We sell pool care products under our own brand and have them made under contract. Owners of small private pools ask us for a cordless robot that cleans the pool floor, and we want one in the range.

1. Volume: 50,000 a year.
2. It cleans flat floors of up to 50 m² in one unattended run of 60 minutes, and turns back from walls by itself. The owner can change its path by hand to suit round or rectangular pools.
3. It collects leaves and grit down to 0.2 mm, and holds at least 1 litre. Dirt stays in when it stops. The owner can see how full it is, and empties it without tools.
4. It passes folds and joints 5 mm high, and does not mark a soft liner.
5. It fits a space of 350 × 350 × 200 mm, without its retrieval aid, and weighs at most 3.3 kg dry.
6. IPX8, for continuous use at 3 m depth, in chlorinated water of 5 to 35 °C and in full sun.
7. It can be recovered from the pool's edge at 2.5 m depth. Grip and retrieval point carry 50 N, as it comes out still holding water.
8. Electrical rating 7.4 V, 26 W. It charges from our present adapter (8.4 V, 1.5 A), whose keyed plug is 7.3 × 17.3 mm, one end round, and takes two 2.4 mm pins 8 mm apart.
9. One button and a lamp. It stops by itself when jammed or out of the water.
10. Hair can be cleared from moving parts with a screwdriver.

The maker is a contract manufacturer of small appliances. It has or buys in sheet metal, castings, machining, plastics, rubber, springs, wire goods, textiles, printing, electronics, plating, painting and final assembly.

## Design

**What the pool asks**

1. **Speed.** A swept lane of about 0.22 m needs 50 / 0.22 = 227 m for one perfect pass. The path will be partly random, so I want about four passes in an hour, or 15 m/min.
2. **Loads.** At 3 m the water presses with 0.03 MPa. On land, the wet robot can pull on its grip or stand on one wheel with 50 N.

**Moving without driven wheels**

3. **The pump's jet pushes the robot.** Driven wheels would need a second drive and more shaft seals. At 4 N of weight under water and an assumed friction of 0.4 they would also pull only 1.6 N. The pump must throw its water out anyway. Its 73 L/min through a duct of 37 × 20 mm leave at 1.6 m/s, which gives 1.22 kg/s × 1.6 = 2.0 N. I expect about 16.5 m/min from that.
4. **One outlet turns round.** Two fixed outlets need a diverter, and a servo needs another sealed shaft. I let the swirl of the water turn the whole head: about 20 mN·m at full speed against 4 of friction.
5. **A rocker stops the head every half turn.** Its finger and its piston take turns standing above the deck. A steel weight holds the piston up with 2.5 N·mm; at full speed the pump's pressure pushes it down with about 6. Pressure follows speed squared, so half speed gives 1.5 and the weight wins.
   - To reverse, the pump stops and then runs at half speed for a second. The head steps on 25° and waits on the piston.
   - At full speed the piston drops, and the head runs on 155° to the raised finger.
   - If the accelerometer feels no start, the controller repeats this.
6. **The head runs on a stainless sleeve, without a seal.** Play of 0.06 mm over a 10.1 mm bore lets the wall of the nozzle's chamber, at 46 mm radius, dip 0.27 mm; its gap to the deck is 0.5 mm. The pump moves 90 L/min, so 17 are lost, mainly under the nozzle. I accept this, as a rubbing seal would take torque from the swirl.

**Keeping the tail down**

7. **Four steel slugs, Ø32 × 25 mm.** The jet acts 151 mm above the floor: 2 N × 0.151 m = 0.3 N·m of pitching. The slugs weigh 631 g, or 5.4 N under water, and should leave the robot 4 N heavy. About the end roller that holds it down with 4 N × 0.133 m = 0.53 N·m. Without them it would float.
8. **A way out for trapped air.** Four notches, 10 × 8.5 mm, in the crown's foot let the air under the shell escape through the pump.

**One dry pod, one sealed shaft**

9. **Direct drive.** Impeller and seals need 0.039 N·m at 3,600 rpm; the 545 motor is rated 0.045. A magnetic coupling would need wet bearings of its own and a grip above the 0.095 N·m peak. Two greased lip seals on the 3.17 mm shaft are simpler, and they are the part most likely to wear.
10. **No screw pierces the hull.** Pod screws stand outside the O-ring, which is squeezed 23% (3 mm cord, 2.3 mm groove). The motor hangs on an aluminium plate under the lid, screwed into closed bosses. Through thermal paste the plate passes about 10 W to the pump's inflow.
11. **Four 18650 cells, 4,000 mAh.** 26 W / 7.4 V is 3.5 A, so they last 68 minutes. Two cells of 3.5 Ah would last just under 60, with nothing left for ageing.
12. **No cable or hose leaves the pod.** Battery and motor have 20 AWG leads. At the main board all leads end in keyed plugs; those of motor and electrodes are long enough to lower the base 60 mm before unplugging. Two stainless electrodes sense water.
13. **The button's switch needs 5 N.** At 3 m the water pushes on the flexible key, 6.4 mm in radius, with at most 129 mm² × 0.03 MPa = 3.9 N, so depth does not press it.

**Getting dirt in and keeping it**

14. **Two slots of 60 × 17 mm, one on each side.** 90 L/min through 2,040 mm² is 0.74 m/s. Scraper lips 0.8 mm thick sweep 219 mm and end 1.5 mm above the floor, so they fold over seams. Rigid holders stay 7 mm up.
15. **Sprung flaps close the slots when the pump stops.** A 150 µm mesh lies on a ledge all round the tray. The tray is clear polycarbonate, so the dirt shows.

**Rolling, steering, lifting**

16. **Two Ø82 mm side wheels and two Ø27 mm end rollers, all free.** Each roller sits in a fork that clicks to −20°, 0 or +20° by hand.
17. **Four latches hold the top.** The whole top lifts off for emptying. A hand pocket serves as grip. A 3 m floating line with a grab ring is knotted under the pocket's floor, so a pull presses the pocket cup against the shell.

**Making 50,000 a year**

- Injection moulding for rigid plastics, with draft on the deep walls: ASA for shell and head (sun), PC for tray and crown, ABS for the pod (it can be cemented), acetal for latches, forks, flaps and nozzle (sliding and springing), glass-filled PP for impeller and bridge.
- Wheels: PP with a TPE tyre as second shot. Filter frame: PP moulded onto die-cut mesh. Scrapers (TPE) and rollers (TPU): injection moulded.
- Silicone button and port cover: pressed in moulds.
- Stainless axles, electrodes and pivot sleeve, and brass charge pins: cold headed from wire.
- Motor plate: stamped. Impeller hub: turned from hexagon bar. Flap springs: wound. Slugs: sawn and powder coated.
- Bought: motor, battery pack, lip seals, O-ring, washers, dowels, switch, plugs, spring sockets, resin, screws, line, telescopic pole with hook.

**Assembly**

1. Fit seals, motor on its plate, hub, impeller and water sensor to the pod lid.
2. Fit and pot the charge pins in the pod base; add button, clamp, button board, battery, carrier and main board.
3. Plug in the leads, close the pod on its O-ring and leak-test it. Fit the port cover and cement in the staple of its tether.
4. Screw crown and pocket cup to the shell, lay in the rocker, and hang the pod, which traps the rocker. One post is 6 mm lower, so the pod goes in one way only.
5. Add bridge, head, top disc, line and ring.
6. Fit scrapers, ballast, flaps, forks and wheels to the tray. Lay in the filter, lower the top, snap in and close the latches, and tank-test.

**Service.** Prise off the disc, undo the pivot screw, lift off the head, undo the bridge's three screws, then the impeller's own screw: the Ø50 mm impeller lifts through the Ø52 mm throat.

**Check against the brief**

| Need | Verdict |
|---|---|
| 1. 50,000 a year | The processes chosen suit it; cavities and cycle times, as for 8 × 50,000 = 400,000 scrapers, have to be worked out with the maker |
| 2. 50 m² in 60 min | Run time met by calculation with new cells, 68 min; it falls below 60 once they have lost 12% of their capacity, to age or to water at 5 °C, so the pack needs bigger cells: 2,500 mAh each would give 85 min. 990 m × 0.219 m = 217 m² swept; real coverage and wall reversal to be tested |
| 2. Path set by hand | Met, three fork positions |
| 3. Grit of 0.2 mm | Mesh openings met, 150 µm; pick-up from the floor to be tested |
| 3. 1 litre | Estimated 1.2 L, to be tested |
| 3. Dirt kept, visible, emptied without tools | Visibility and emptying met; flap closure to be tested |
| 4. 5 mm folds, no marks | 7 mm clearance met; climbing and marking to be tested |
| 5. Size | Met: 315 × 293 × 175.5 mm |
| 5. 3.3 kg | Met by estimate, 2.75 to 2.9 kg |
| 6. IPX8 at 3 m, water and sun | Missed as long as water that passes worn seals can reach the cells, see below; tightness at 3 m, pool water of 5 to 35 °C and sun to be tested, once UV-stabilised grades are named for PC, PP, acetal, TPE and TPU |
| 7. Recovery at 2.5 m, 50 N | Reach met by calculation: the ring reaches the surface and about 1.4 m to the side; if the robot stops further from the edge, the owner needs a pole. A telescopic one with a hook and 4 m of reach has to come in the box (the model doesn't show it yet), since a round pool of 50 m² has a radius of √(50/π) = 4.0 m, and no ring floats further from the edge than that; it adds cost and packing. Strength to be tested |
| 8. 7.4 V, 26 W, adapter | Met: the motor is rated 7.4 V, 26 W; the two cells in series charge to 8.4 V, and the 8 × 18 mm socket takes the 7.3 × 17.3 mm plug on 2.4 mm pins 8 mm apart |
| 9. Button, lamp, automatic stop | Button and lamp met; stops to be tested |
| 10. Clearing hair | Met at the impeller. The rollers stay in their forks on pressed-in axles, and the wheels' hub covers are snapped in behind flat barbs, which must slope like the top disc's before a blade can free them: clearing hair there is to be tested |

Weak spots that stay open: the thin margin against pitching, which rests on an estimated 4 N (below 0.3 / 0.133 = 2.3 N the tail lifts, so the robot must be weighed under water and the slugs made heavier if need be); 15% of spare motor torque, to be measured on a warm motor; shaft seals that wear, whose life has to be found; and a reversing rocker that depends on clean, free movement, to be run in gritty water. Water that passes worn seals could short the lithium cells, which could burn or burst the pod: the pack must be made watertight, and be cut off when water enters the pod. The model that follows still lacks this. Its cost and room have to be worked out, as the bay leaves the pack only 0.5 mm at each side; so have a way out for the gas of a failing cell, and a switch inside the pack that opens when water is sensed in the pod. Please release nothing for production until all this is built in and tested. At the full 3 m depth the line, shortened by its knots, ends about 0.1 m below the surface.

design.py (build123d, millimetres) builds the pieces and their assembly, and ends with product, the parts list, where each made piece names the folder of its shop programs. Its other words: bodies: what moves as one, the first standing still; joins: how the copies of a body hold; joints: a tree, each at 0 in the pose drawn; after: joints that move first; holds_by: the pair that keeps a setting, or hand, or load; stops: copies that meet at the end of a range; followers: pushed along until they touch; rolls: how it runs on the floor; springs: their two ends; cables: drawn only; order: each copy with the way it comes from, and how far; show: about six seconds of the product at work; comes_out: pulls right out; along: threaded on before the wire is fixed; in_place: wound, tied or threaded where it sits; limbs: a latch, tab or flap that bends as part of its piece; yearly: how many are made in a year; spec: the ratings, loads, sizes and flows of such a product; turn: leaves its place by turning; drives: what moves each axis. Part 1 of 3:

FILE: design.py
"""Cordless pool floor robot: one propeller pump sucks through the tray and drives the robot by the jet of its turning head."""

import functools
import math

from build123d import *


# ---- general
DRAFT, RIB_DRAFT = 1.0, 0.6
WALL, SHELL_WALL, TRAY_WALL = 2.4, 3, 3
PILOT, SCREW_HOLE, BOSS = 2.3, 3.2, 6.4  # for 2.9 thread-forming screws
BIG_PILOT, BIG_HOLE = 2.8, 3.8  # for 3.5 thread-forming screws

# ---- plan of shell and tray: a circle, flattened at both ends by two long arcs
PLAN_R, PLAN_END, END_R, CORNER_R = 157, 140, 435, 60
RIM_Z = 55

# ---- shell
DOME_R, DOME_Z = 620, 123
GROOVE_R, GROOVE_INSET, GROOVE_W, GROOVE_DEEP = 115, 16, 0.9, 0.5
ARCH_R = 49.8
SKIRT_RIB_ANGLES, SKIRT_RIB_DEEP = (-9, -3, 3, 9), 8.6  # along the long arcs
POCKET_OUT, POCKET_IN, POCKET_HALF = 127, 104, 60
POCKET_SEAM, POCKET_FLOOR, POCKET_WALL = 99, 72, 2.2
POCKET_SCREWS = [(-67, -113), (67, -113)]
LINE_D, LINE_HOLE = 3.5, (-45, -116)
LINE_WAY = [(-48, -117, 103), (-58, -119, 112), (-75, -121, 109.5), (-92, -120, 110.5), (-97, -120, 127), (-95, -122, 155)]

# ---- latches, in their own frame: x outward, y along the rim
LATCH_ANGLES = (-37, 37, 143, 217)
LATCH_FACE, LATCH_W, LATCH_T, LATCH_TIP_Z, LATCH_OPEN = 157, 27, 3, 23, 115
LATCH_PIN_R, LATCH_PIN_Z, LATCH_PIN_D, LATCH_PIN_L = 153, 75, 2.5, 32
NOTCH_HALF, NOTCH_TOP, NOSE_R = 14, 81.5, 5.4
LATCH_REACH, LATCH_RAMP = 147.8, 8
NICHE_BACK, NICHE_HALF = 142.4, 18
LEAF_FACE, LEAF_T, LEAF_W, LEAF_TIP_Z, LEAF_BEND = 148.9, 2.2, 6, 71, 3.4
STOP_RIB_FACE, STOP_RIB_Y, STOP_RIB_T, STOP_RIB_Z = 149.6, 5.9, 1.4, 65
HOOK_HALF, BARB_R, BARB_HIGH, BARB_L = 9, 150, 1, 3.2
SPRING_Y, SPRING_T, SPRING_FOOT, SPRING_TOP, SPRING_BEND = 12.8, 2, 30, 46.2, 4.5

# ---- crown
LOBES, LOBE_R, LOBE_Z = 12, 99.5, 116.5
SCALLOP_R, SCALLOP_LEAN = 14.8, 6
CROWN_Z, CROWN_WALL = 101.5, 2.5
DECK_Z, DECK_R = 141, 81
CROWN_SCREW_R, CROWN_SCREW_START = 94, 30
CROWN_RING_R, CROWN_PEG, CROWN_PEG_D = 101.2, (0, 93), 4
VENTS, VENT_START, VENT_W, VENT_Z, VENT_DRAFT = 4, 75, 10, 110, 5
THROAT_R, THROAT_Z, BRIDGE_Z, BRIDGE_SCREW_R, BRIDGE_FOOT_T = 26, 150, 158, 30.7, 2
POST_R, POST_Z, POST_START = 70, 123, 30
# The rear post is lower than the others, so that the pod goes into the crown one way only
POSTS = [(angle, POST_Z - 6 * (angle == 90)) for angle in range(POST_START, 360, 60)]

# ---- jet head
CAP_Z0, CAP_Z1, CAP_R0, CAP_R1, CAP_WALL = 145, 172, 79.3, 69.3, 2.5
DISC_R, DISC_FLAT, DISC_CORNER, DISC_TOP, SEAT_Z = 65.4, 62.5, 35, 175.5, 170
PRY_ANGLES, PRY_W, PRY_DEEP = (-122, -58), 8, 0.7
SPOUT_R, SPOUT_HALF, SPOUT_SHOULDER, SPOUT_FLARE, SPOUT_BLEND = 90, 27.5, 14, 8, 7
CAP_GATE_Y = CAP_R0 - 0.6
GRILLE_HALF, DUCT_HALF, BAR_R, BAR_LEVELS = 15, 18.5, 85.5, (154.5, 162.5)
SNAP_START, SNAPS, SNAP_Z = 90, 5, 161.5
# The outer face of a snap leg. Its barb slopes, so that a blade prises the disc off and bares the pivot screw
SNAP_BACK = [(DISC_R + 0.9, SNAP_Z - 0.35), (DISC_R + 0.1, SNAP_Z + 0.1), (DISC_R, SEAT_Z + 0.5)]
NOZZLE_SCREW_R, NOZZLE_SCREW_ANGLES = 57, (-18, 54, 126, 198)
NOZZLE_Z, NOZZLE_R, CHAMBER_R, HEAD_GAP = 163, 61, 44, 0.5
LUG_IN, LUG_OUT, VANE_IN, VANE_SLOPE, LUG_GAP, HEAD_STEP = 63, 69, 33, 14, 1.2, 25
PIVOT_D, PIVOT_PLAY, PIVOT_L, PIVOT_FLANGE_T, THRUST_T, END_FLOAT = 6, 0.06, 11.5, 1.2, 0.5, 0.4
HEAD_HUB = (BRIDGE_Z + THRUST_T, BRIDGE_Z + PIVOT_L - THRUST_T - END_FLOAT)

# ---- catch, in its own frame: x toward the pump, measured from its trunnions
CATCH_X, CATCH_Z, CATCH_T, CATCH_LUG_Y, CATCH_LIFT = -52, 136, 3, 10, 16
PISTON_IN, PISTON_OUT, PISTON_HALF, WINDOW_PLAY = 15.4, 19.2, 15, 0.4
PISTON_END_PLAY = 1.4  # the trunnions take the push of the head, and the piston stays clear of the ends of its window
FINGER_IN, FINGER_OUT, FINGER_HALF, FINGER_RISE = 13.7, 17.5, 1.5, 4.2
WEIGHT_D, WEIGHT_L, WEIGHT_X, WEIGHT_RING, WEIGHT_SEAT = 8, 45, -17.5, 6, 6

# ---- pod
POD_Z, POD_R, POD_WALL, POD_DRAFT = 12, 49.5, 3, 0.85
JOINT_Z, FLANGE_R, FLANGE_T = 104, 57.5, 4.4
SHOULDER_W, DOWEL_D, DOWEL_L = 2, 5.4, 1.5
SEAL_R, SEAL_CORD, SEAL_GROOVE_W, SEAL_GROOVE_DEEP = 53.5, 3, 4, 2.3  # O-ring 104 x 3
POD_SCREW_R, POD_SCREW_START = 59.5, 15
LID_Z, LID_TOP_T, DRUM_R = 128, 2.4, 48.6
SENSOR_Z, SENSOR_SEAT, SENSOR_L, SENSOR_SPIGOT, ELECTRODE_PITCH = 117, 47.2, 19, 14.4, 7.6
BUTTON_X, BUTTON_R, DISH_R, BUTTON_Z, BUTTON_SEAT_Z = 27, 13.5, 19.5, 16, 18.5
BUTTON_BOARD_Z, BUTTON_FLANGE_T, LAMP_X = 26, 1.6, 10.5
CLAMP_SCREW_X, CLAMP_SCREW_Y, CLAMP_EDGE = 10.5, 18, 3.8
CLAMP_SCREWS = [(sx * CLAMP_SCREW_X, sy * CLAMP_SCREW_Y) for sx in (1, -1) for sy in (1, -1)]
BUTTON_PADS = [(-9, -4), (-9, 0), (-9, 4)]
PORT_X, PORT_W, PORT_L, PORT_ROOF_Z, PIN_PITCH, PIN_D = -36, 8, 18, 24, 8, 2.4
PIN_SEAT_Z, POTTING_DEEP, SOCKET_D, SOCKET_L, SOCKET_GRIP = PORT_ROOF_Z + 1.3 * POD_WALL, 4, 3.2, 11, 5
ELECTRODE_L, CHARGE_PIN_TAIL, PIN_KNURL = 14, 14, (0.6, 3.4)
ELECTRODE_PROFILE = [(0, -ELECTRODE_L), (PIN_D / 2 - 0.3, -ELECTRODE_L), (PIN_D / 2, 0.3 - ELECTRODE_L), (PIN_D / 2, 0), (2.5, 0), (2.5, 0.7), (1.7, 1.4), (0, 1.4)]
CHARGE_PIN_PROFILE = [(0, -7), (PIN_D / 2 - 0.4, -7), (PIN_D / 2, -6.4), (PIN_D / 2, -1), (2.2, -1), (2.2, 0), (PIN_D / 2, 0),
                      (PIN_D / 2, CHARGE_PIN_TAIL - 0.3), (PIN_D / 2 - 0.3, CHARGE_PIN_TAIL), (0, CHARGE_PIN_TAIL)]
RECESS_DEEP, RECESS_HALF, RECESS_SLOPE, TETHER_X, TETHER_W = 3, 24, 6, -12, 11
STAPLE_L, STAPLE_W, STAPLE_T = 7, 3, 1.3
STAPLE_LEGS, STAPLE_DEEP = [(TETHER_X - 1.7, TETHER_X - 0.1), (TETHER_X - STAPLE_L, TETHER_X - STAPLE_L + 1.8)], 2
MOTOR_D, MOTOR_L, MOTOR_SCREW_PITCH, MOTOR_PILOT, SHAFT_D, SHAFT_FLAT = 35.8, 50, 25, 13, 3.17, 0.5  # 545 can motor
PLATE_R, PLATE_T, PLATE_SCREW_R, PLATE_SCREW_START = 43.5, 1.5, 34, 45
PLATE_TOP = LID_Z - LID_TOP_T
MOTOR_Z = PLATE_TOP - PLATE_T
LIP_SEAL_D, LIP_SEAL_T, LIP_SEAL_Z = 9, 3, 128.5
HUB_Z, HUB_L, HUB_AF = 135.8, 10.5, 9
HUB_BORE, HUB_SEAT, HUB_CHAMFER, HUB_THREAD, SET_SCREW_Z = 3.2, 5.4, 0.4, 4.2, 2.8
IMPELLER_R, BLADES, BLADE_SPAN, BLADE_PITCH, BLADE_T, BLADE_Z = 25, 3, 55, 24, 1.8, 6
BATTERY_X, BATTERY_Z, BATTERY_W, BATTERY_L = -9.5, 19, 38, 70  # four 18650 cells with their protection board and sleeve
BAY_X, BAY_Y = BATTERY_W / 2 + 0.5, BATTERY_L / 2 + 0.75
PAD_W, PAD_L, PAD_T = 14, 56, 3
CARRIER_Z, WELL_FOOT_Z = 59, 26
CARRIER_SCREWS = [(19, 33), (19, -33), (-37, 17), (-37, -17)]
BOARD_Z, BOARD_T, BOARD_R, BOARD_HALF = 66, 1.6, 41, 29  # the points of its screws end inside the carrier, clear of the cells
BOARD_SCREWS = [(18, 23), (18, -23), (-18, 23), (-18, -23)]
VH_PITCH, XH_PITCH, VH_HIGH, XH_HIGH, VH_HOLE = 3.96, 2.5, 16.5, 9.8, 1.7  # JST VH and XH
BATTERY_PLUG, MOTOR_PLUG, CHARGE_PLUG = (-28.5, 11), (-31, -2), (-30, -13)
BUTTON_PLUG, SENSOR_PLUG = (31, -8), (31, 7)

# ---- tray
FLOOR_Z, LEDGE_Z, BASIN_LOW, BASIN_HIGH, BASIN_ROUND = 11, 47, 15, 10, 7
BAND_OUT, BAND_IN = 0.8, 4.9
FILTER_Z = LEDGE_Z + TRAY_WALL
COLLAR_R = 50.8
WELL_X, WELL_R = 120, 46.7
SEAT_X, SEAT_Y, SEAT_T, SEAT_RIBS, SEAT_RIB_PITCH = 109.5, 56.5, 1.5, 8, 12
NOSE_SEAT_INSET = 9
PIP_R, PIP_Y, MARK_R, MARKS, MARK_D = 145, 20, 66, 16, 8
SLOT_X, SLOT_Y, SLOT_L, SLOT_W, SLOT_TOP = 50, 71.7, 60, 17, 21
ROW_OFFSET, ROW_L, ROW_W, ROW_Z = 14.3, 124, 8, 7
SCRAPER_L, SCRAPER_PITCH, SCRAPER_T, SCRAPER_BLADES = 58, 62, 3, 4
LIP_T, LIP_Z = 0.8, 1.5
FLAP_ARM, FLAP_Z, FLAP_HALF, TRUNNION_D, FLAP_OPEN = 14, 23, 32.5, 3.6, 70
COIL_WIRE, COIL_R, COIL_TURNS, COIL_PITCH, COIL_FREE = 0.3, 2.2, 6, 0.35, -50
COIL_SLOPE, COIL_BEND_R, COIL_TIP, COIL_NOTCH = 45, 0.6, 6, (2.6, 4)
RETAINER_Z, RETAINER_SCREW, RETAINER_SCREW_Y, RETAINER_T = 26, 41.5, -2, 2
ROWS = [SLOT_Y - ROW_OFFSET, SLOT_Y + ROW_OFFSET]
SCRAPER_PLACES = [(SLOT_X + s * SCRAPER_PITCH / 2, y) for y in ROWS for s in (-1, 1)]
HINGE_Y, LUG_X = SLOT_Y + FLAP_ARM, FLAP_HALF + 1.8
BALLAST_X, BALLAST_Y, BALLAST_R, BALLAST_TOP = 46, 111, 19.4, 44
# The jet pitches the robot with 0.3 N m; these slugs leave it 4 N heavy under water, which holds it down with 0.5 N m.
SLUG_D, SLUG_L = 32, 25
FRAME_T, MESH_T, MESH_LAP, SPOKE_W, SPOKE_RIB_R, FILTER_HUB_R = 2.8, 0.3, 4, 4.5, 106, 61

# ---- wheels and forks
WHEEL_R, WHEEL_W, WHEEL_X = 41, 31.5, 126
TREAD_ROWS, TYRE_IN_R, HUB_COVER_R, WHEEL_RIBS = 24, 32, 15, 6
WHEEL_PIN_D, STUB_D, STUB_END, RECESS_FLOOR = 12, 8, 14, 25
HUB_COVER_BEAD, RECESS_R, WHEEL_BARBS = RECESS_FLOOR + 2, HUB_COVER_R + 0.4, 3
FORK_Y, FORK_BAY_Y, FORK_BAY_R, FORK_ROOF_Z = 122, 116, 26, 35
FORK_HALF, FORK_GAP, FORK_TRAIL, FORK_TAIL, STEM_D, SOCKET_Z = 14, 7, 11, 28.5, 10, 44
FORK_TOP = FORK_ROOF_Z - 0.1
FORK_PLATE_Z, FORK_HOLES = FORK_TOP - 2, (-12, -20.5)
PEG_R, STEER, STOP_Y, DETENT_BEND = 25.5, 20, 13, 2.8
ROLLER_R, ROLLER_W, AXLE_D, AXLE_L = 13.5, 10, 3, 24
AXLE_PROFILE = [(0, 0), (AXLE_D / 2 - 0.3, 0), (AXLE_D / 2, 0.5), (AXLE_D / 2, AXLE_L - 0.3), (AXLE_D / 2 - 0.2, AXLE_L), (0, AXLE_L)]
AXLE_KNURL = (AXLE_L - 4.5, AXLE_L - 0.5)

# ---- float
FLOAT_R, FLOAT_W, FLOAT_HALF, EYE_R, EYE_HOLE_R, EYE_Y = 47, 8, 4, 13, 6, -32.5
FLOAT_AT, FLOAT_LEAN, FLOAT_TURN, FLOAT_ROLL = (-108, -79, 228), 63, 69, -31


# ============================================================ sketches and features that several pieces use
def tan(degrees):
    return math.tan(math.radians(degrees))


def polar(radius, degrees):
    return radius * math.cos(math.radians(degrees)), radius * math.sin(math.radians(degrees))


def polygon(*corners):
    """Sketch through (x, y) corners; a third number rounds that corner."""
    with BuildSketch() as sketch:
        points = [c[:2] for c in corners]
        turn = sum(a[0] * b[1] - a[1] * b[0] for a, b in zip(points, points[1:] + points[:1]))
        Polygon(*(points if turn > 0 else points[::-1]), align=None)
        for x, y, radius in (c for c in corners if len(c) == 3):
            fillet(sketch.vertices().sort_by_distance((x, y, 0))[0], radius)
    return sketch.sketch.face()


def section(*corners):
    """Half section through (r, z) corners, to revolve about z."""
    return Plane.XZ * polygon(*corners)


def box_sketch(x0, x1, y0, y1, radius=0):
    return polygon(*[(x, y, radius) if radius else (x, y) for x, y in ((x0, y0), (x1, y0), (x1, y1), (x0, y1))])


def round_sketch(radius, x=0, y=0):
    return Pos(x, y) * Face(Wire.make_circle(radius))


def drafted(sketch, z0, z1, angle=DRAFT, on=Plane.XY):
    """A sketch at z0, extruded to z1; it narrows on the way by the draft angle, or widens if that is negative."""
    way = Vector(0, 0, math.copysign(1, z1 - z0))
    solid = Solid.extrude(Pos(0, 0, z0) * sketch, way * abs(z1 - z0))
    if angle:
        sides = [f for f in solid.faces() if abs(f.normal_at().Z) < 0.5]
        solid = solid.draft(sides, Plane((0, 0, z0), z_dir=way), angle)
    return on.location * solid


def post(diameter, z0, z1, angle=RIB_DRAFT):
    """A round boss or core pin with that diameter at z0."""
    tip = diameter / 2 - abs(z1 - z0) * tan(angle)
    return Solid.revolve(section((0, z0), (diameter / 2, z0), (tip, z1), (0, z1)), 360, Axis.Z)


def deep_pilot(diameter, mouth, end):
    """The hole for a thread-forming screw, on a pin with draft."""
    return post(diameter + 0.1, mouth, end, 0.55)


def rib(x0, x1, y0, y1, z0, z1, angle=RIB_DRAFT):
    return drafted(box_sketch(x0, x1, y0, y1), z0, z1, angle)


def plan(inset):
    """The outline of shell and tray, moved in by inset."""
    near, far, back = PLAN_R - CORNER_R, END_R - CORNER_R, END_R - PLAN_END
    y = (far**2 - near**2 - back**2) / (2 * back)
    centre = Vector(math.sqrt(near**2 - y**2), y)
    to_side, to_end = centre.normalized(), (centre + Vector(0, back)).normalized()
    side, bend, end = (centre + way * (CORNER_R - inset) for way in (to_side, (to_side + to_end).normalized(), to_end))
    flip = lambda p, sx, sy: (p.X * sx, p.Y * sy)
    arcs = [(flip(side, sx, sy), flip(bend, sx, sy), flip(end, sx, sy)) for sx in (1, -1) for sy in (1, -1)]
    arcs += [(flip(side, s, 1), (s * (PLAN_R - inset), 0), flip(side, s, -1)) for s in (1, -1)]
    arcs += [(flip(end, 1, s), (0, s * (PLAN_END - inset)), flip(end, -1, s)) for s in (1, -1)]
    return Face(Wire([Edge.make_three_point_arc(*arc) for arc in arcs]))


def grown(sketch, by):
    return Face(sketch.outer_wire().offset_2d(by)) if by else sketch


def both_ends():
    """The tray's features repeat after half a turn."""
    return PolarLocations(0, 2)


def at_latches():
    return Locations(*[Rot(0, 0, angle) for angle in LATCH_ANGLES])


# ============================================================ shell
def dome_height(r, inset):
    return DOME_Z - DOME_R + math.sqrt((DOME_R - inset) ** 2 - r**2)


@functools.cache
def dome(inset):
    edge, height = PLAN_R + 10, lambda r: dome_height(r, inset)
    with BuildPart() as part:
        with BuildSketch(Plane.XZ):
            with BuildLine():
                ThreePointArc(*[(r, height(r)) for r in (0, edge / 2, edge)])
                Polyline((edge, height(edge)), (edge, 0), (0, 0), (0, height(0)))
            make_face()
        revolve(axis=Axis.Z)
    return part.part


@functools.cache
def shell_body(inset):
    """Skirt and dome as one solid, moved in by inset."""
    with BuildPart() as part:
        add(drafted(plan(inset), RIM_Z, DOME_Z + 2))
        add(dome(inset), mode=Mode.INTERSECT)
        if not inset:
            fillet(part.edges().filter_by(lambda e: all(POCKET_SEAM < (e @ t).Z < LOBE_Z - 5 for t in (0, 1))), 2)
    return part.part


def pocket_sketch(by=0):
    with BuildSketch() as sketch:
        with BuildLine():
            lip, root = (POCKET_HALF + 3, 4.7 - POCKET_OUT), (POCKET_HALF - 11, 8.5 - POCKET_IN)
            ThreePointArc(lip, (0, -POCKET_OUT), (-lip[0], lip[1]))
            ThreePointArc(root, (0, -POCKET_IN), (-root[0], root[1]))
            for s in (1, -1):
                Line((s * lip[0], lip[1]), (s * root[0], root[1]))
        make_face()
        fillet(sketch.vertices().group_by(Axis.Y)[0], 6)
        fillet(sketch.vertices().group_by(Axis.Y)[-1], 16)
    return grown(sketch.sketch.face(), by)


def crown_opening():
    with BuildSketch() as sketch:
        Circle(LOBE_R + 0.4)
        with PolarLocations(LOBE_R + 0.1, LOBES):
            Circle(SCALLOP_R - 0.5, mode=Mode.SUBTRACT)
    return sketch.sketch.face()


def arch():
    return post(2 * ARCH_R, WELL_X, PLAN_R + 60, 0).moved(Location((0, 0, WHEEL_R), (0, 90, 0)))


def latch_pin_slot():
    """Seat of a latch pin, with a barb above and below. The loads of the latch bear on its floor, roof and back; only the leaf's 5 N bear on the barbs."""
    r, reach = LATCH_PIN_D / 2 + 0.02, LATCH_PIN_L / 2 - 0.3
    half = [(-r, r), (1.7, r + 0.04), (2.6, 2.4), (90, 4.4)]
    barb = [(0.7, r + 0.1), (1.2, r - 0.19), (1.5, r - 0.19), (1.9, r + 0.5)]
    side_view = lambda corners: Plane.XZ * Pos(LATCH_PIN_R, LATCH_PIN_Z) * polygon(*corners)
    with BuildPart() as part:
        extrude(side_view(half + [(x, -z) for x, z in half[::-1]]), amount=reach + 80, both=True)
        # its ends flare, so that a slide along x can leave it
        add(rib(-reach, reach, RIM_Z, NOTCH_TOP + 5, LATCH_PIN_R - 2, LATCH_PIN_R + 90, -LATCH_ANGLES[1] - DRAFT).moved(Plane.YZ.location), mode=Mode.INTERSECT)
        for way in (1, -1):
            extrude(side_view([(x, way * z) for x, z in barb]), amount=reach + 0.4, both=True, mode=Mode.SUBTRACT)
    return part.part


def nose_sketch():
    """Side view of the nose on a latch's knuckle; origin on the pin."""
    return polygon((-1.2, 3), (1.2, 3), (0.85, NOSE_R, 0.8), (-0.85, NOSE_R, 0.8))


def stop_window(side):
    """The nose swings through this gap in a rib and lands on its floor, so that a latch thrown open presses its pin up, not out of its seat."""
    floor = LATCH_PIN_Z + (Rot(0, 0, LATCH_OPEN) * nose_sketch()).bounding_box().min.Y
    return rib(LATCH_PIN_R - NOSE_R - 0.3, STOP_RIB_FACE + 0.3, side * (STOP_RIB_Y - 0.2), side * (STOP_RIB_Y + STOP_RIB_T + 0.2), floor, LATCH_PIN_Z + NOSE_R, 0)


def latch_notch():
    return rib(LEAF_FACE + 1, PLAN_R + 5, -NOTCH_HALF - 0.3, NOTCH_HALF + 0.3, RIM_Z - 1, NOTCH_TOP)


def skirt_rib():
    """Holds the rim of the filter down against the suction; it is notched over the lip of the tray. Origin at the centre of the long arc."""
    with BuildPart() as part:
        add(rib(-0.6, 0.6, END_R - SKIRT_RIB_DEEP, END_R - 2.6, RIM_Z, DOME_Z, -RIB_DRAFT))
        add(rib(-2, 2, END_R - BAND_IN - 0.8, END_R, RIM_Z, RIM_Z + 3.3), mode=Mode.SUBTRACT)
    return part.part


def make_shell():
    with BuildPart() as inner:
        with both_ends():
            with Locations(*[Pos(0, PLAN_END - END_R) * Rot(0, 0, angle) for angle in SKIRT_RIB_ANGLES]):
                add(skirt_rib())
        # a niche behind each latch, which closes on the filter's frame; in it hang the leaf that keeps the latch open and two ribs that stop it
        with at_latches():
            add(rib(NICHE_BACK - 1.7, PLAN_R + 1, -NICHE_HALF, NICHE_HALF, RIM_Z, DOME_Z, -RIB_DRAFT))
            add(rib(NICHE_BACK, PLAN_R + 5, -NOTCH_HALF - 0.3, NOTCH_HALF + 0.3, RIM_Z - 1, DOME_Z + 1), mode=Mode.SUBTRACT)
            add(rib(LEAF_FACE - LEAF_T, LEAF_FACE, -LEAF_W / 2, LEAF_W / 2, LEAF_TIP_Z, DOME_Z, -RIB_DRAFT))
            for side in (1, -1):
                add(rib(NICHE_BACK - 1, STOP_RIB_FACE, side * STOP_RIB_Y, side * (STOP_RIB_Y + STOP_RIB_T), STOP_RIB_Z, DOME_Z, -RIB_DRAFT))
        add(drafted(pocket_sketch(POCKET_WALL), POCKET_SEAM, DOME_Z, -DRAFT))
        with Locations(*POCKET_SCREWS):
            add(post(BOSS, POCKET_SEAM, DOME_Z, -RIB_DRAFT))
        with PolarLocations(CROWN_SCREW_R, 4, CROWN_SCREW_START):
            add(post(BOSS, CROWN_Z + CROWN_WALL, DOME_Z, -RIB_DRAFT))
        with Locations(CROWN_PEG):  # lets the crown seat one way only
            add(post(CROWN_PEG_D - 0.3, CROWN_Z, DOME_Z, -RIB_DRAFT))
        add(shell_body(SHELL_WALL / 2), mode=Mode.INTERSECT)
    with BuildPart() as grooves:
        with BuildSketch(Plane.XY.offset(POCKET_SEAM)):
            add(plan(GROOVE_INSET - GROOVE_W / 2))
            add(plan(GROOVE_INSET + GROOVE_W / 2), mode=Mode.SUBTRACT)
            Circle(GROOVE_R + GROOVE_W / 2)
            Circle(GROOVE_R - GROOVE_W / 2, mode=Mode.SUBTRACT)
            add(pocket_sketch(3), mode=Mode.SUBTRACT)
        extrude(amount=DOME_Z - POCKET_SEAM)
        add(dome(GROOVE_DEEP), mode=Mode.SUBTRACT)
    with BuildPart() as part:
        add(shell_body(0))
        add(shell_body(SHELL_WALL), mode=Mode.SUBTRACT)
        add(inner.part)
        add(grooves.part, mode=Mode.SUBTRACT)
        add(drafted(crown_opening(), LOBE_Z - 5, DOME_Z + 1, 0), mode=Mode.SUBTRACT)
        add(drafted(pocket_sketch(), POCKET_SEAM - 1, DOME_Z, -DRAFT), mode=Mode.SUBTRACT)
        with both_ends():
            add(arch(), mode=Mode.SUBTRACT)
        with at_latches():
            add(latch_notch(), mode=Mode.SUBTRACT)
            add([latch_pin_slot(), stop_window(1), stop_window(-1)], mode=Mode.SUBTRACT)
        with Locations(*POCKET_SCREWS):
            add(post(PILOT, POCKET_SEAM, POCKET_SEAM + 8, 0), mode=Mode.SUBTRACT)
        with PolarLocations(CROWN_SCREW_R, 4, CROWN_SCREW_START):
            add(post(PILOT, CROWN_Z, CROWN_Z + 11, 0), mode=Mode.SUBTRACT)
    return part.part


def pocket_body(inset):
    with BuildPart() as part:
        add(drafted(pocket_sketch(POCKET_WALL - inset), POCKET_SEAM, POCKET_FLOOR - POCKET_WALL + inset, 2))
        fillet(part.edges().group_by(Axis.Z)[0], 6 - inset)
    return part.part


def make_pocket_cup():
    with BuildPart() as part:
        add(pocket_body(0))
        for x, y in POCKET_SCREWS:
            with BuildSketch(Plane.XY.offset(POCKET_SEAM)):
                with Locations((x * 0.9, y)):
                    SlotCenterToCenter(abs(x) * 0.2, 10)
            extrude(amount=-POCKET_WALL)
        add(pocket_body(POCKET_WALL), mode=Mode.SUBTRACT)
        with Locations(*POCKET_SCREWS):
            add(post(SCREW_HOLE, POCKET_SEAM - 3, POCKET_SEAM, 0), mode=Mode.SUBTRACT)
        with Locations(LINE_HOLE):  # the line is knotted under this hole
            add(post(LINE_D + 0.5, POCKET_FLOOR - 3, POCKET_FLOOR + 1, 0), mode=Mode.SUBTRACT)
    return part.part


def latch_slit(side):
    """Frees the upper end of an outer rib from the plate, so that it springs sideways."""
    inside = LATCH_FACE - LATCH_T
    sketch = box_sketch(inside - 1, inside, SPRING_FOOT, SPRING_TOP + 1, 0.4)
    return drafted(sketch, side * (SPRING_Y - SPRING_T - 0.3), side * 40, -0.55, Plane.XZ).moved(Pos(-LATCH_PIN_R, 0, -LATCH_PIN_Z))


def latch_bore(side):
    return post(LATCH_PIN_D + 0.15, 0, side * 40, -0.55).moved(Plane.XZ.location)


def make_latch():
    """Origin on the pin, x outward. The hook takes the tray's edge outboard of the pin, so that the load draws it shut;
    the barbs on its two springs click behind beads of the tray, and let go at 14 N on the tip.
    At 90 degrees the nose passes dead centre on the shell's leaf, which then holds the latch on its stop with 5 N mm, against 2 of weight."""
    face, half = LATCH_FACE - LATCH_PIN_R, LATCH_W / 2
    tip, hook, top = (z - LATCH_PIN_Z for z in (LATCH_TIP_Z, LEDGE_Z, SPRING_TOP))
    reach, crest = LATCH_REACH - LATCH_PIN_R, BARB_R - LATCH_PIN_R
    barb = [(reach + 0.1, -0.1), (crest - 0.3, BARB_HIGH), (crest, BARB_HIGH), (crest + BARB_HIGH + 0.1, -0.1)]
    ramp = polygon((face - 1.2, tip - 1), (face - 1.2, tip), (reach - 1, tip + LATCH_RAMP + 1), (reach - 1, tip - 1))
    with BuildPart() as part:
        with BuildSketch(Plane.XZ):
            Circle(face - 0.1)
            add(nose_sketch())
            add(box_sketch(face - LATCH_T, face, tip, 0))
            add(box_sketch(0, face, 0.1 - face, 0))
        extrude(amount=half + 1, both=True)
        add(drafted(box_sketch(-half, half, tip, NOSE_R + 1, 0.8), face, -10, DRAFT, Plane.YZ), mode=Mode.INTERSECT)
        add(rib(-HOOK_HALF, HOOK_HALF, hook - 2.9, hook - 0.1, face - 1, reach + 1).moved(Plane.YZ.location))
        # three finger ribs; the middle one backs the hook, and their ramps ride over the rim of the tray
        add(rib(-0.9, 0.9, tip + 0.4, hook - 2, face - 1, reach + 1.2).moved(Plane.YZ.location))
        for side in (1, -1):
            add(rib(side * (SPRING_Y - SPRING_T - 0.1), side * SPRING_Y, tip + 0.4, top, face - 1, reach).moved(Plane.YZ.location))
            add(drafted(polygon(*[(x, side * (SPRING_Y + y)) for x, y in barb]), top - BARB_L, top - 0.2, 0))
        extrude(Plane.XZ * ramp, amount=half + 1, both=True, mode=Mode.SUBTRACT)
        for side in (1, -1):
            add(latch_slit(side), mode=Mode.SUBTRACT)
            add(latch_bore(side), mode=Mode.SUBTRACT)
    return part.part


# ============================================================ crown and jet head
@functools.cache
def crown_body(inset):
    """The flared cone with its twelve scallops, moved in by inset."""
    w = inset
    lip, waist, rim = (LOBE_R - 0.3 - w, LOBE_Z - 0.9 * w), (87 - 0.92 * w, 125 - 0.4 * w), (DECK_R - 0.7 * w, DECK_Z - w)
    with BuildPart() as part:
        with BuildSketch(Plane.XZ):
            with BuildLine():
                Polyline(waist, rim, (0, DECK_Z - w), (0, CROWN_Z), (LOBE_R - w, CROWN_Z), lip)
                ThreePointArc(lip, (92 - 0.62 * w, 119.2 - 0.8 * w), waist)
            make_face()
        revolve(axis=Axis.Z)
        scallop = post(2 * (SCALLOP_R + w - 0.5), -20, 30, -1.5).moved(Location((LOBE_R - 0.2, 0, LOBE_Z), (0, -SCALLOP_LEAN, 0)))
        with PolarLocations(0, LOBES):
            add(scallop, mode=Mode.SUBTRACT)
    return part.part


def crown_vents():
    """Notches in the feet of four lobes, which let the air under the shell's shoulder rise into the crown and out by the pump throat."""
    notch = rib(LOBE_R - 5, CROWN_RING_R + 3, -VENT_W / 2, VENT_W / 2, CROWN_Z, VENT_Z, VENT_DRAFT)
    return [Rot(0, 0, VENT_START + 360 * k / VENTS) * notch for k in range(VENTS)]


def make_crown():
    under, flange = DECK_Z - CROWN_WALL, CROWN_Z + CROWN_WALL
    lip = [(r, dome_height(r, SHELL_WALL)) for r in (CROWN_RING_R - 0.15, LOBE_R - 0.45)]
    with BuildPart() as part:
        add(crown_body(0))
        # the flange, whose rim closes against the underside of the shell all round
        revolve(section((0, CROWN_Z), (CROWN_RING_R, CROWN_Z), *lip, (LOBE_R - 0.6, flange), (0, flange)), Axis.Z)
        add(crown_body(CROWN_WALL), mode=Mode.SUBTRACT)
        add(crown_vents(), mode=Mode.SUBTRACT)
        revolve(section((DECK_R - 2, DECK_Z), (DECK_R - 0.2, DECK_Z), (DECK_R - 0.5, DECK_Z + 0.5), (DECK_R - 1.7, DECK_Z + 0.5)), Axis.Z)
        # pump throat with a bell mouth, and three bosses for the bridge
        add(post(2 * THROAT_R + 4.6, DECK_Z - 0.5, THROAT_Z, DRAFT))
        with PolarLocations(BRIDGE_SCREW_R, 3):
            add(post(BOSS, THROAT_Z, DECK_Z - 0.5, -RIB_DRAFT))
            add(post(PILOT, THROAT_Z, DECK_Z + 0.5, 0), mode=Mode.SUBTRACT)
        revolve(section((0, under), (THROAT_R + 1.8, under), (THROAT_R + 0.2, under + 1.6), (THROAT_R, THROAT_Z), (0, THROAT_Z)), Axis.Z, mode=Mode.SUBTRACT)
        # bosses for the pod, each with four gussets
        for angle, foot in POSTS:
            with Locations(Rot(0, 0, angle) * Pos(POST_R, 0)):
                add(post(BOSS, foot, under + 0.5, -RIB_DRAFT))
                with PolarLocations(0, 4, 45):
                    add(rib(2, 5.2, -0.6, 0.6, POST_Z + 4, under + 0.5, -RIB_DRAFT))
                add(deep_pilot(PILOT, foot, under - 0.5), mode=Mode.SUBTRACT)
        with PolarLocations(CROWN_SCREW_R, 4, CROWN_SCREW_START):
            add(post(SCREW_HOLE, CROWN_Z, flange, 0), mode=Mode.SUBTRACT)
        with Locations(CROWN_PEG):
            add(post(CROWN_PEG_D, CROWN_Z, flange, 0), mode=Mode.SUBTRACT)
        # forked lugs for the catch, and the windows for its finger and its piston
        with Locations((CATCH_X, CATCH_LUG_Y), (CATCH_X, -CATCH_LUG_Y)):
            add(rib(-4, 4, -1, 1, CATCH_Z - 2.5, under + 0.5, -RIB_DRAFT))
            add(rib(-1.7, 1.7, -2, 2, CATCH_Z - 3, CATCH_Z + 1.7, DRAFT), mode=Mode.SUBTRACT)
        top = DECK_Z - CATCH_Z
        tip = Vector(-FINGER_OUT, top + FINGER_RISE).rotate(Axis.Z, CATCH_LIFT).X
        with Locations((CATCH_X, 0)):
            for x0, x1, half in ((tip, -FINGER_IN, FINGER_HALF + WINDOW_PLAY), (math.sqrt(PISTON_IN**2 - top**2), PISTON_OUT, PISTON_HALF + PISTON_END_PLAY)):
                add(rib(x0 - WINDOW_PLAY, x1 + WINDOW_PLAY, -half, half, under, DECK_Z, 0), mode=Mode.SUBTRACT)
    return part.part


def make_bridge():
    """Carries the head over the pump throat. With its three screws out, the impeller lifts through the throat."""
    with BuildPart() as part:
        add(post(9.4, THROAT_Z, BRIDGE_Z, DRAFT))
        with PolarLocations(0, 3):
            add(rib(2, BRIDGE_SCREW_R - 3.4, -1.2, 1.2, THROAT_Z, BRIDGE_Z - 2))
            add(rib(THROAT_R - 4, BRIDGE_SCREW_R, -2.5, 2.5, THROAT_Z, THROAT_Z + BRIDGE_FOOT_T, 0))
            add(rib(THROAT_R - 2.4, THROAT_R - 0.1, -1.2, 1.2, THROAT_Z, THROAT_Z - 1.5, 10))  # centres it in the throat
        with PolarLocations(BRIDGE_SCREW_R, 3):
            add(post(7, THROAT_Z, THROAT_Z + BRIDGE_FOOT_T, 0))
            add(post(SCREW_HOLE, THROAT_Z, THROAT_Z + BRIDGE_FOOT_T, 0), mode=Mode.SUBTRACT)
        add(post(7, THROAT_Z, THROAT_Z + 1.5, 0), mode=Mode.SUBTRACT)  # room for the impeller's screw
        add(post(PILOT, THROAT_Z, BRIDGE_Z, 0), mode=Mode.SUBTRACT)
    return part.part


def weight_centre():
    """Of the catch at rest; when it is raised, the ring round the weight meets the deck."""
    return Vector(WEIGHT_X, DECK_Z - CROWN_WALL - CATCH_Z - WEIGHT_RING).rotate(Axis.Z, CATCH_LIFT)


def make_catch():
    """Origin on its trunnions. A rocker with two pallets, one of which always stands above the deck in the way of the head.
    Under two thirds of full speed its weight (2.5 N mm under water) holds the finger down and the piston up;
    from three quarters on, the pump's pressure on the piston (6 N mm at full speed) changes them over."""
    top, under, half, neck = DECK_Z - CATCH_Z, DECK_Z - CROWN_WALL - CATCH_Z, CATCH_T / 2, CATCH_LUG_Y - 1.4
    raised, weight = Rot(0, 0, CATCH_LIFT), weight_centre()
    with BuildSketch() as piston:
        Circle(PISTON_OUT)
        Circle(PISTON_IN, mode=Mode.SUBTRACT)
        add(raised * box_sketch(0, PISTON_OUT + 1, -PISTON_OUT, top), mode=Mode.INTERSECT)
        add(box_sketch(0, PISTON_OUT + 1, under - CATCH_T, PISTON_OUT), mode=Mode.INTERSECT)
    stop = PISTON_IN - 3
    lever = polygon((0, half), (stop, under), (PISTON_IN + 1.5, under), (PISTON_IN + 1.5, under - CATCH_T + 0.3), (stop, under - CATCH_T), (0.6, -half),
                    (weight.X + 0.6, weight.Y - half), (weight.X - 0.6, weight.Y + half))
    finger = raised * box_sketch(-FINGER_OUT, -FINGER_IN, under - 2.5, top + FINGER_RISE)
    with BuildPart() as part:
        for sketch, width in ((lever, neck), (piston.sketch.face(), PISTON_HALF), (finger, FINGER_HALF), (round_sketch(WEIGHT_RING, weight.X, weight.Y), neck - 2)):
            for side in (1, -1):
                add(drafted(sketch, 0, side * width, RIB_DRAFT, Plane.XZ))
        for side in (1, -1):
            add(drafted(round_sketch(half), 0, side * (CATCH_LUG_Y + 2), RIB_DRAFT, Plane.XZ))
            add(drafted(round_sketch(WEIGHT_D / 2 - 0.05, weight.X, weight.Y), 0, side * WEIGHT_SEAT / 2, 0, Plane.XZ), mode=Mode.SUBTRACT)
            add(drafted(round_sketch(WEIGHT_D / 2 + 0.25, weight.X, weight.Y), side * WEIGHT_SEAT / 2, side * neck, -DRAFT, Plane.XZ), mode=Mode.SUBTRACT)
    return part.part


def cap_sketch(radius, front, half, blend):
    """The cap seen from above at one height: a circle, with the spout blended into it."""
    flare = tan(SPOUT_FLARE)
    with BuildSketch() as spout:
        add(polygon((half, -SPOUT_R), (half + 50 * flare, 50 - SPOUT_R), (-half - 50 * flare, 50 - SPOUT_R), (-half, -SPOUT_R)))
        Circle(front, mode=Mode.INTERSECT)
    with BuildSketch() as sketch:
        add(Rot(0, 0, -90) * round_sketch(radius))
        add(spout.sketch)
        fillet(sketch.vertices().group_by(Axis.Y)[-1], blend)
        fillet(sketch.vertices().group_by(Axis.Y)[0], 1.5)
    return sketch.sketch.face()


@functools.cache
def cap_body(inset):
    """The cone of the cap with the round shoulders of its spout, moved in by inset."""
    top, shoulder = CAP_Z1 - inset, SPOUT_SHOULDER - inset
    root = top - shoulder
    levels = [(CAP_Z0 + (root - CAP_Z0) * k / 6, 0) for k in range(6)] + [(root + shoulder * math.sin(math.radians(a)) / math.sin(math.radians(78)), a) for a in (*range(0, 70, 10), 69, 78)]
    sections = []
    for z, angle in levels:
        rise = z - CAP_Z0
        edge = 0 if inset else 1.4 * (angle / 78) ** 12
        radius = CAP_R0 - (CAP_R0 - CAP_R1) * rise / (CAP_Z1 - CAP_Z0) - 1.06 * inset - edge
        half = SPOUT_HALF - inset - rise * tan(2) - 0.8 * shoulder * (1 - math.cos(math.radians(angle)))
        sections.append(Pos(0, 0, z) * cap_sketch(radius, SPOUT_R - inset - rise * tan(DRAFT), half, SPOUT_BLEND + inset))
    return Solid.make_loft([s.outer_wire() for s in sections])


def disc_sketch(by=0):
    with BuildSketch() as sketch:
        add(Rot(0, 0, -90) * round_sketch(DISC_R + by))
        add(box_sketch(-DISC_R, DISC_R, -2 * DISC_R, -DISC_FLAT - by), mode=Mode.SUBTRACT)
        fillet(sketch.vertices(), DISC_CORNER + by)
    return sketch.sketch.face()


def duct_sketch(by=0):
    half = [(DUCT_HALF + by, -DISC_FLAT - 2.7 + by), (GRILLE_HALF + by, 7 - SPOUT_R), (GRILLE_HALF + by + 0.9, -SPOUT_R - 40)]
    return polygon(*half, *[(-x, y) for x, y in half[::-1]])


def make_jet_cap():
    ledge = SEAT_Z - 2
    with BuildPart() as inner:
        add(drafted(duct_sketch(2.3), CAP_Z1, CAP_Z0, RIB_DRAFT))
        add(cap_body(CAP_WALL / 2), mode=Mode.INTERSECT)
        add(post(2 * LUG_OUT + 4, CAP_Z0, CAP_Z0 + 2, 0), mode=Mode.SUBTRACT)  # clears the finger of the catch
    with BuildPart() as bars:
        for z in BAR_LEVELS:
            revolve(section((BAR_R, z - 1.2), (SPOUT_R - 0.6, z - 1), (SPOUT_R - 0.6, z + 1), (BAR_R, z + 1.2)), Axis.Z)
        for inside, outside in ((BAR_R, SPOUT_R - 0.7), (75.5, 78)):
            revolve(section((inside, CAP_Z1 - 3), (outside, CAP_Z1 - 2.9), (outside, CAP_Z1 - 0.3), (inside, CAP_Z1 - 0.3)), Axis.Z)
        add(drafted(duct_sketch(1), CAP_Z1, CAP_Z0, 0), mode=Mode.INTERSECT)
    with BuildPart() as part:
        add(cap_body(0))
        add(cap_body(CAP_WALL), mode=Mode.SUBTRACT)
        add(inner.part)
        # ledge for the top disc, with bosses for the nozzle
        add(post(2 * CAP_R1 - 1, ledge, CAP_Z1 - 1.5, 0))
        add(drafted(disc_sketch(0.3), SEAT_Z, CAP_Z1 + 1, 0), mode=Mode.SUBTRACT)
        add(post(2 * NOZZLE_SCREW_R - 12, ledge - 1, SEAT_Z, 0), mode=Mode.SUBTRACT)
        with Locations(*[polar(NOZZLE_SCREW_R, a) for a in NOZZLE_SCREW_ANGLES]):
            add(post(BOSS, NOZZLE_Z, ledge + 0.5, -RIB_DRAFT))
            add(post(PILOT, NOZZLE_Z, SEAT_Z, 0), mode=Mode.SUBTRACT)
        with PolarLocations(0, SNAPS, SNAP_START):
            add(rib(DISC_R + 0.45, DISC_R + 2, -4.5, 4.5, SNAP_Z, ledge + 0.5, -RIB_DRAFT))
            add(rib(DISC_R - 2.6, DISC_R + 0.3, -3.5, 3.5, ledge - 0.1, SEAT_Z + 0.5, 0), mode=Mode.SUBTRACT)
        add(drafted(duct_sketch(), CAP_Z1 + 1, CAP_Z0 - 1, -RIB_DRAFT), mode=Mode.SUBTRACT)
        # window in the back of the spout, in line with the nozzle; it reaches up to the ledge, so that the air leaves the cap
        add(rib(0.2 - DUCT_HALF, DUCT_HALF - 0.2, -DISC_FLAT - 6, 2 - DISC_FLAT, CAP_Z0 - 1, ledge), mode=Mode.SUBTRACT)
        add(bars.part)
        add(rib(-20, 20, CAP_GATE_Y, CAP_R0 + 1, CAP_Z0 - 1, CAP_Z0 + 3, 0), mode=Mode.SUBTRACT)  # land for the gate
    return part.part


def disc_dome(inset):
    with BuildPart() as part:
        with BuildSketch(Plane.XZ):
            with BuildLine():
                edge, top = (DISC_R + 1, CAP_Z1 - 0.1 - inset), (0, DISC_TOP - inset)
                TangentArc(top, edge, tangent=(1, 0))
                Polyline(edge, (edge[0], SNAP_Z - 5), (0, SNAP_Z - 5), top)
            make_face()
        revolve(axis=Axis.Z)
    return part.part

def make_top_disc():
    with BuildPart() as room:
        add(disc_dome(1.9))
        add(post(2 * DISC_R - 8, SEAT_Z, DISC_TOP, 0), mode=Mode.INTERSECT)
    with BuildPart() as part:
        add(drafted(disc_sketch(), SEAT_Z, DISC_TOP + 1, 0))
        add(disc_dome(0), mode=Mode.INTERSECT)
        add(room.part, mode=Mode.SUBTRACT)
        with Locations(*[Rot(0, 0, angle) for angle in PRY_ANGLES]):  # notches for a blade
            add(rib(DISC_R - PRY_DEEP, DISC_R + 1, -PRY_W / 2, PRY_W / 2, SEAT_Z, DISC_TOP, 0), mode=Mode.SUBTRACT)
        out, catch = DISC_R - 0.1, SNAP_Z - 0.1
        leg = polygon((out - 1.5, SEAT_Z + 0.5), (out - 1.25, catch - 2.6), (out - 0.4, catch - 2.6), (out + 1, catch - 0.7), *SNAP_BACK)
        with BuildPart(mode=Mode.PRIVATE) as snap:
            extrude(Plane.XZ * leg, amount=4, both=True)
            add(rib(out - 3, out + 3, -3, 3, SEAT_Z + 0.5, catch - 3), mode=Mode.INTERSECT)
        with PolarLocations(0, SNAPS, SNAP_START):
            add(snap.part)
    return part.part


def chamber_sketch(by):
    """A chamber round the throat that narrows into the duct to the spout. It is symmetric, so that its pressure does not cock the head,
    and the water leaves it straight, so that the swirl turns the head: 20 mN m at full speed against 4 of friction, and 5 against 1 at half speed."""
    half = [(CHAMBER_R - 5 + by, -15), (DUCT_HALF + by, 6 - NOZZLE_R), (DUCT_HALF + by, -NOZZLE_R - 9)]
    with BuildSketch() as sketch:
        add(Rot(0, 0, -90) * round_sketch(CHAMBER_R + by))
        add(polygon(*half, *[(-x, y) for x, y in half[::-1]]))
    return sketch.sketch.face()


def make_inner_nozzle(bore=PIVOT_D):
    """The head's escape wheel. Two lugs land on the finger of the catch; two vanes, a short step further on, land on its piston.
    The reamed bore lets it tip half a degree at most, and no edge meets the deck before two thirds of a degree."""
    roof, skirt, foot = NOZZLE_Z - 2, DECK_Z + HEAD_GAP, DECK_Z + LUG_GAP
    face = FINGER_HALF + 0.1
    ends, front, back, knee = (1.5 - CHAMBER_R, -VANE_IN), PISTON_HALF - 0.15, PISTON_HALF + 2.25, foot + 4.5
    with BuildPart() as vane_tip:  # its front slopes, so that its friction does not hold the piston up
        add(rib(*ends, front, back, knee, foot))
        add(rib(*ends, front, back + 2, knee, foot, VANE_SLOPE), mode=Mode.INTERSECT)
    with BuildPart() as part:
        add(drafted(chamber_sketch(2), roof, skirt, RIB_DRAFT))
        add(drafted(chamber_sketch(0), roof, DECK_Z, -RIB_DRAFT), mode=Mode.SUBTRACT)
        add(post(2 * NOZZLE_R - 1, roof, DECK_Z, DRAFT), mode=Mode.INTERSECT)
        revolve(section((CHAMBER_R + 2.5, DECK_Z), (NOZZLE_R, DECK_Z), (NOZZLE_R, foot), (CHAMBER_R + 2.5, skirt)), Axis.Z, mode=Mode.SUBTRACT)
        add(post(2 * NOZZLE_R, roof, NOZZLE_Z, 0))
        with both_ends():
            add(drafted(polygon((3 - NOZZLE_R, -1), (3 - NOZZLE_R, face + 12.6), (1.1 - LUG_OUT, face + 12.6), (-LUG_OUT - 0.3, face + 2.5), (-LUG_OUT - 0.3, -1)), roof, NOZZLE_Z, 0))
            add(rib(-LUG_OUT, -LUG_IN, face, face + 2, foot, roof, -RIB_DRAFT))
            add(rib(-LUG_OUT + 1.6, -LUG_OUT + 3.2, face + 1, face + 12, foot, roof, -RIB_DRAFT))
        with PolarLocations(0, 2, -HEAD_STEP):
            add(rib(*ends, front, back, knee, roof, -RIB_DRAFT))
            add(vane_tip.part)
        add(post(12, roof, HEAD_HUB[0], 0))
        add(post(12, NOZZLE_Z, HEAD_HUB[1], DRAFT))
        with PolarLocations(0, 6):
            add(rib(5, CHAMBER_R + 2, -0.7, 0.7, NOZZLE_Z, NOZZLE_Z + 3))
        add(post(bore, HEAD_HUB[0], CAP_Z1, 0 if bore == PIVOT_D else -RIB_DRAFT), mode=Mode.SUBTRACT)
        with Locations(*[polar(NOZZLE_SCREW_R, a) for a in NOZZLE_SCREW_ANGLES]):
            add(post(7.4, roof, roof - 1.2, 0))
            add(post(SCREW_HOLE, roof - 2, NOZZLE_Z, 0), mode=Mode.SUBTRACT)
    return part.part


def make_pivot_sleeve():
    """Origin at its foot."""
    r, bore = (PIVOT_D - PIVOT_PLAY) / 2, SCREW_HOLE / 2
    with BuildPart() as part:
        revolve(section((bore, 0), (r - 0.3, 0), (r, 0.3), (r, PIVOT_L), (5.5, PIVOT_L), (5.5, PIVOT_L + PIVOT_FLANGE_T, 0.3), (bore, PIVOT_L + PIVOT_FLANGE_T)), Axis.Z)
    return part.part


def make_washer(bore, outside, thick):
    with BuildPart() as part:
        revolve(section((bore / 2, 0), (outside / 2, 0), (outside / 2, thick), (bore / 2, thick)), Axis.Z)
    return part.part


# ============================================================ pump and pod
def blade(heights, inside=6, outside=IMPELLER_R, beyond=0):
    """The room between two heights over a blade's helical middle surface, given at five places from edge to edge; origin at the impeller's foot."""
    steps = [(BLADE_SPAN + 2 * beyond) * k / 4 - beyond for k in range(5)]
    return Solid.make_loft([(Rot(0, 0, -a) * Pos(0, 0, BLADE_Z + a * BLADE_PITCH / 360) * section((inside, below), (outside, below), (outside, above), (inside, above))).outer_wire()
                            for a, (below, above) in zip(steps, heights)])


def hexagon(across):
    return polygon(*[polar(across / math.sqrt(3), 60 * k) for k in range(6)])


def make_impeller():
    """Origin at the foot of its hub. At 3600 rpm it moves 90 L/min against 4 kPa with 0.034 N m; 73 L/min of that leave by the spout."""
    with BuildPart() as part:
        add(post(14.6, 0, HUB_L + 2, RIB_DRAFT))
        with PolarLocations(0, BLADES):
            add(blade([(-share * BLADE_T / 2, share * BLADE_T / 2) for share in (0.5, 0.9, 1, 0.9, 0.5)]))
        add(drafted(hexagon(HUB_AF + 0.3), 0, HUB_L, 0.55), mode=Mode.SUBTRACT)
        add(post(SCREW_HOLE, HUB_L - 1, HUB_L + 3, 0), mode=Mode.SUBTRACT)
    return part.part


def make_impeller_hub():
    """Hexagon bar. It slides onto the motor shaft as far as the floor of its bore, and a set screw grips the shaft's flat; tapped M3 from above."""
    r, c, bore, core, thread = HUB_AF / 2, HUB_CHAMFER, HUB_BORE / 2, 1.25, HUB_L - HUB_THREAD
    with BuildPart() as part:
        extrude(hexagon(HUB_AF), amount=HUB_L, dir=(0, 0, 1))
        revolve(section((bore + c, 0), (r - 0.2, 0), (r + 1, 1.2), (r + 1, HUB_L - 1.2), (r - 0.2, HUB_L), (1.5, HUB_L), (1.5, thread), (core, thread),
                        (core, HUB_SEAT), (bore, HUB_SEAT - (bore - core) * tan(20)), (bore, c)), Axis.Z, mode=Mode.INTERSECT)
        add(post(3, 0, r + 1, 0).moved(Location((0, 0, SET_SCREW_Z), (-90, 0, 0))), mode=Mode.SUBTRACT)
    return part.part


def port_sketch(by=0):
    """The keyed socket of the charging plug: one end round, one square."""
    x, y = PORT_W / 2 + by, PORT_L / 2 + by
    return polygon((PORT_X - x, -y, 1 + by), (PORT_X + x, -y, 1 + by), (PORT_X + x, y, x - 0.1), (PORT_X - x, y, x - 0.1))


def recess_sketch(by=0):
    """Finger recess and tether groove of the port cover."""
    with BuildSketch() as sketch:
        add(round_sketch(POD_R - 3 + by))
        add(box_sketch(-POD_R - 5, PORT_X + 5.4 + by, -RECESS_HALF - by, RECESS_HALF + by), mode=Mode.INTERSECT)
        add(box_sketch(PORT_X, TETHER_X + by, -TETHER_W / 2 - 0.3 - by, TETHER_W / 2 + 0.3 + by))
    return sketch.sketch.face()


def pod_radius(z):
    """Outside the pod's wall, above its shoulder."""
    return POD_R + SHOULDER_W + (z - POD_Z) * tan(POD_DRAFT)


def pod_body(inset):
    """The cup of the pod with the dents in its floor, moved in by inset. Its shoulder closes on the hub of the filter, and holds it down."""
    floor, step, roof = POD_Z + inset, RIM_Z + inset, POD_Z + RECESS_DEEP + 0.9 * inset
    wide, end, flat = pod_radius(step) - inset, RECESS_HALF + 2.2 * inset, RECESS_HALF - RECESS_SLOPE + 0.4 * inset
    with BuildPart() as recess:
        add(drafted(recess_sketch(0.8 * inset), POD_Z, roof))
        extrude(Plane.YZ * polygon((-end, POD_Z), (end, POD_Z), (flat, roof), (-flat, roof)), amount=2 * POD_R, both=True, mode=Mode.INTERSECT)
    with BuildPart() as part:
        revolve(section((0, floor), (POD_R - inset, floor, max(2.5 - inset, 0.6)), (wide - SHOULDER_W, step), (wide, step), (pod_radius(JOINT_Z) - inset, JOINT_Z), (0, JOINT_Z)), Axis.Z)
        with Locations((BUTTON_X, 0)):
            seat = BUTTON_Z + (BUTTON_SEAT_Z - BUTTON_Z) * inset / POD_WALL
            add(Solid.revolve(section((0, POD_Z), (DISH_R + 1.8 * inset, POD_Z), (BUTTON_R + 1 + 1.2 * inset, seat), (0, seat)), 360, Axis.Z), mode=Mode.SUBTRACT)
        add(recess.part, mode=Mode.SUBTRACT)
        add(drafted(port_sketch(0.75 * inset), POD_Z, PORT_ROOF_Z + 1.3 * inset), mode=Mode.SUBTRACT)
    return part.part


def pod_lugs():
    with BuildSketch() as sketch:
        Circle(FLANGE_R)
        with PolarLocations(POD_SCREW_R - 3, 6, POD_SCREW_START):
            SlotCenterToCenter(6, 9)
    return sketch.sketch.face()


def potting_well():
    return drafted(port_sketch(0.6), PIN_SEAT_Z, PIN_SEAT_Z + POTTING_DEEP, -DRAFT)


def at_charge_pins():
    return Locations((PORT_X, PIN_PITCH / 2), (PORT_X, -PIN_PITCH / 2))


def make_pod_base():
    floor, roof = POD_Z + POD_WALL, POD_Z + RECESS_DEEP
    with BuildPart() as part:
        add(pod_body(0))
        add(drafted(pod_lugs(), JOINT_Z, JOINT_Z - FLANGE_T))
        add(pod_body(POD_WALL), mode=Mode.SUBTRACT)
        inside, outside = SEAL_R - SEAL_GROOVE_W / 2, SEAL_R + SEAL_GROOVE_W / 2
        revolve(section((inside, JOINT_Z), (inside, JOINT_Z - SEAL_GROOVE_DEEP), (outside, JOINT_Z - SEAL_GROOVE_DEEP), (outside, JOINT_Z)), Axis.Z, mode=Mode.SUBTRACT)
        with PolarLocations(POD_SCREW_R, 6, POD_SCREW_START):
            add(post(SCREW_HOLE, JOINT_Z - FLANGE_T - 1, JOINT_Z, 0), mode=Mode.SUBTRACT)
        with Locations(polar(POD_SCREW_R, POD_SCREW_START + 60)):  # takes the lid's dowel
            add(post(DOWEL_D + 0.2, JOINT_Z, JOINT_Z - DOWEL_L - 0.2, 0), mode=Mode.SUBTRACT)
        # button opening; holes and potting well of the charge pins; blind holes for the tether's staple
        with Locations((BUTTON_X, 0)):
            add(post(2 * BUTTON_R, POD_Z, BUTTON_SEAT_Z + 1, 0), mode=Mode.SUBTRACT)
        add(drafted(port_sketch(1.95), PIN_SEAT_Z, PIN_SEAT_Z + POTTING_DEEP))
        add(potting_well(), mode=Mode.SUBTRACT)
        with at_charge_pins():
            add(post(PIN_D - 0.03, PORT_ROOF_Z - 1, PIN_SEAT_Z + 1, 0), mode=Mode.SUBTRACT)
        add(rib(TETHER_X - STAPLE_L - 2, TETHER_X + 2, -3.5, 3.5, roof + 1, BATTERY_Z - 0.3))
        for x0, x1 in STAPLE_LEGS:
            add(rib(x0 - 0.04, x1 + 0.04, -STAPLE_W / 2 - 0.04, STAPLE_W / 2 + 0.04, roof, roof + STAPLE_DEEP, 0), mode=Mode.SUBTRACT)
        # bosses for the button clamp and the carrier; the last two stand on the roof of the port's recess
        for places, top, foot in (([(BUTTON_X + x, y) for x, y in CLAMP_SCREWS], BUTTON_BOARD_Z - 2, floor),
                                  (CARRIER_SCREWS[:2], WELL_FOOT_Z, floor), (CARRIER_SCREWS[2:], WELL_FOOT_Z, roof + 1.7)):
            with Locations(*places):
                add(post(BOSS, top, foot - 0.5, -RIB_DRAFT))
                add(deep_pilot(PILOT, top, foot + 0.5), mode=Mode.SUBTRACT)
        # two cradles and two end stops place the battery before the carrier comes down
        with Locations((BATTERY_X, 0)):
            with both_ends():
                add(rib(-BAY_X - 1, BAY_X + 1, 26.2, 27.8, BATTERY_Z, floor - 0.5, -DRAFT))
                for side in (1, -1):
                    add(rib(side * (BAY_X + 0.2), side * (BAY_X + 2), 25.5, 28.5, BATTERY_Z + 10, floor - 0.5, -DRAFT))
                add(rib(-0.8, 0.8, BAY_Y + 0.2, BAY_Y + 5, BATTERY_Z + 8, floor - 0.5, -DRAFT))
    return part.part


def drum(inset):
    r, top = DRUM_R - inset, LID_Z - LID_TOP_T * inset / POD_WALL
    return Solid.revolve(section((0, JOINT_Z), (r, JOINT_Z), (r - (top - JOINT_Z) * tan(DRAFT), top, max(1.5 - inset, 0.5)), (0, top)), 360, Axis.Z)


def sensor_port():
    """Hole and spot face for the water sensor, in the side of the lid."""
    r = SENSOR_SPIGOT / 2 + 0.05
    half = section((0, DRUM_R - 5), (r, DRUM_R - 5), (r, SENSOR_SEAT), (9, SENSOR_SEAT), (9.1, 52), (9.1, 130), (0, 130))
    return Solid.revolve(half, 360, Axis.Z).moved(Location((0, 0, SENSOR_Z), (0, 90, 0)))


def at_motor_screws():
    return PolarLocations(MOTOR_SCREW_PITCH / 2, 2)


def at_plate_screws():
    return PolarLocations(PLATE_SCREW_R, 4, PLATE_SCREW_START)
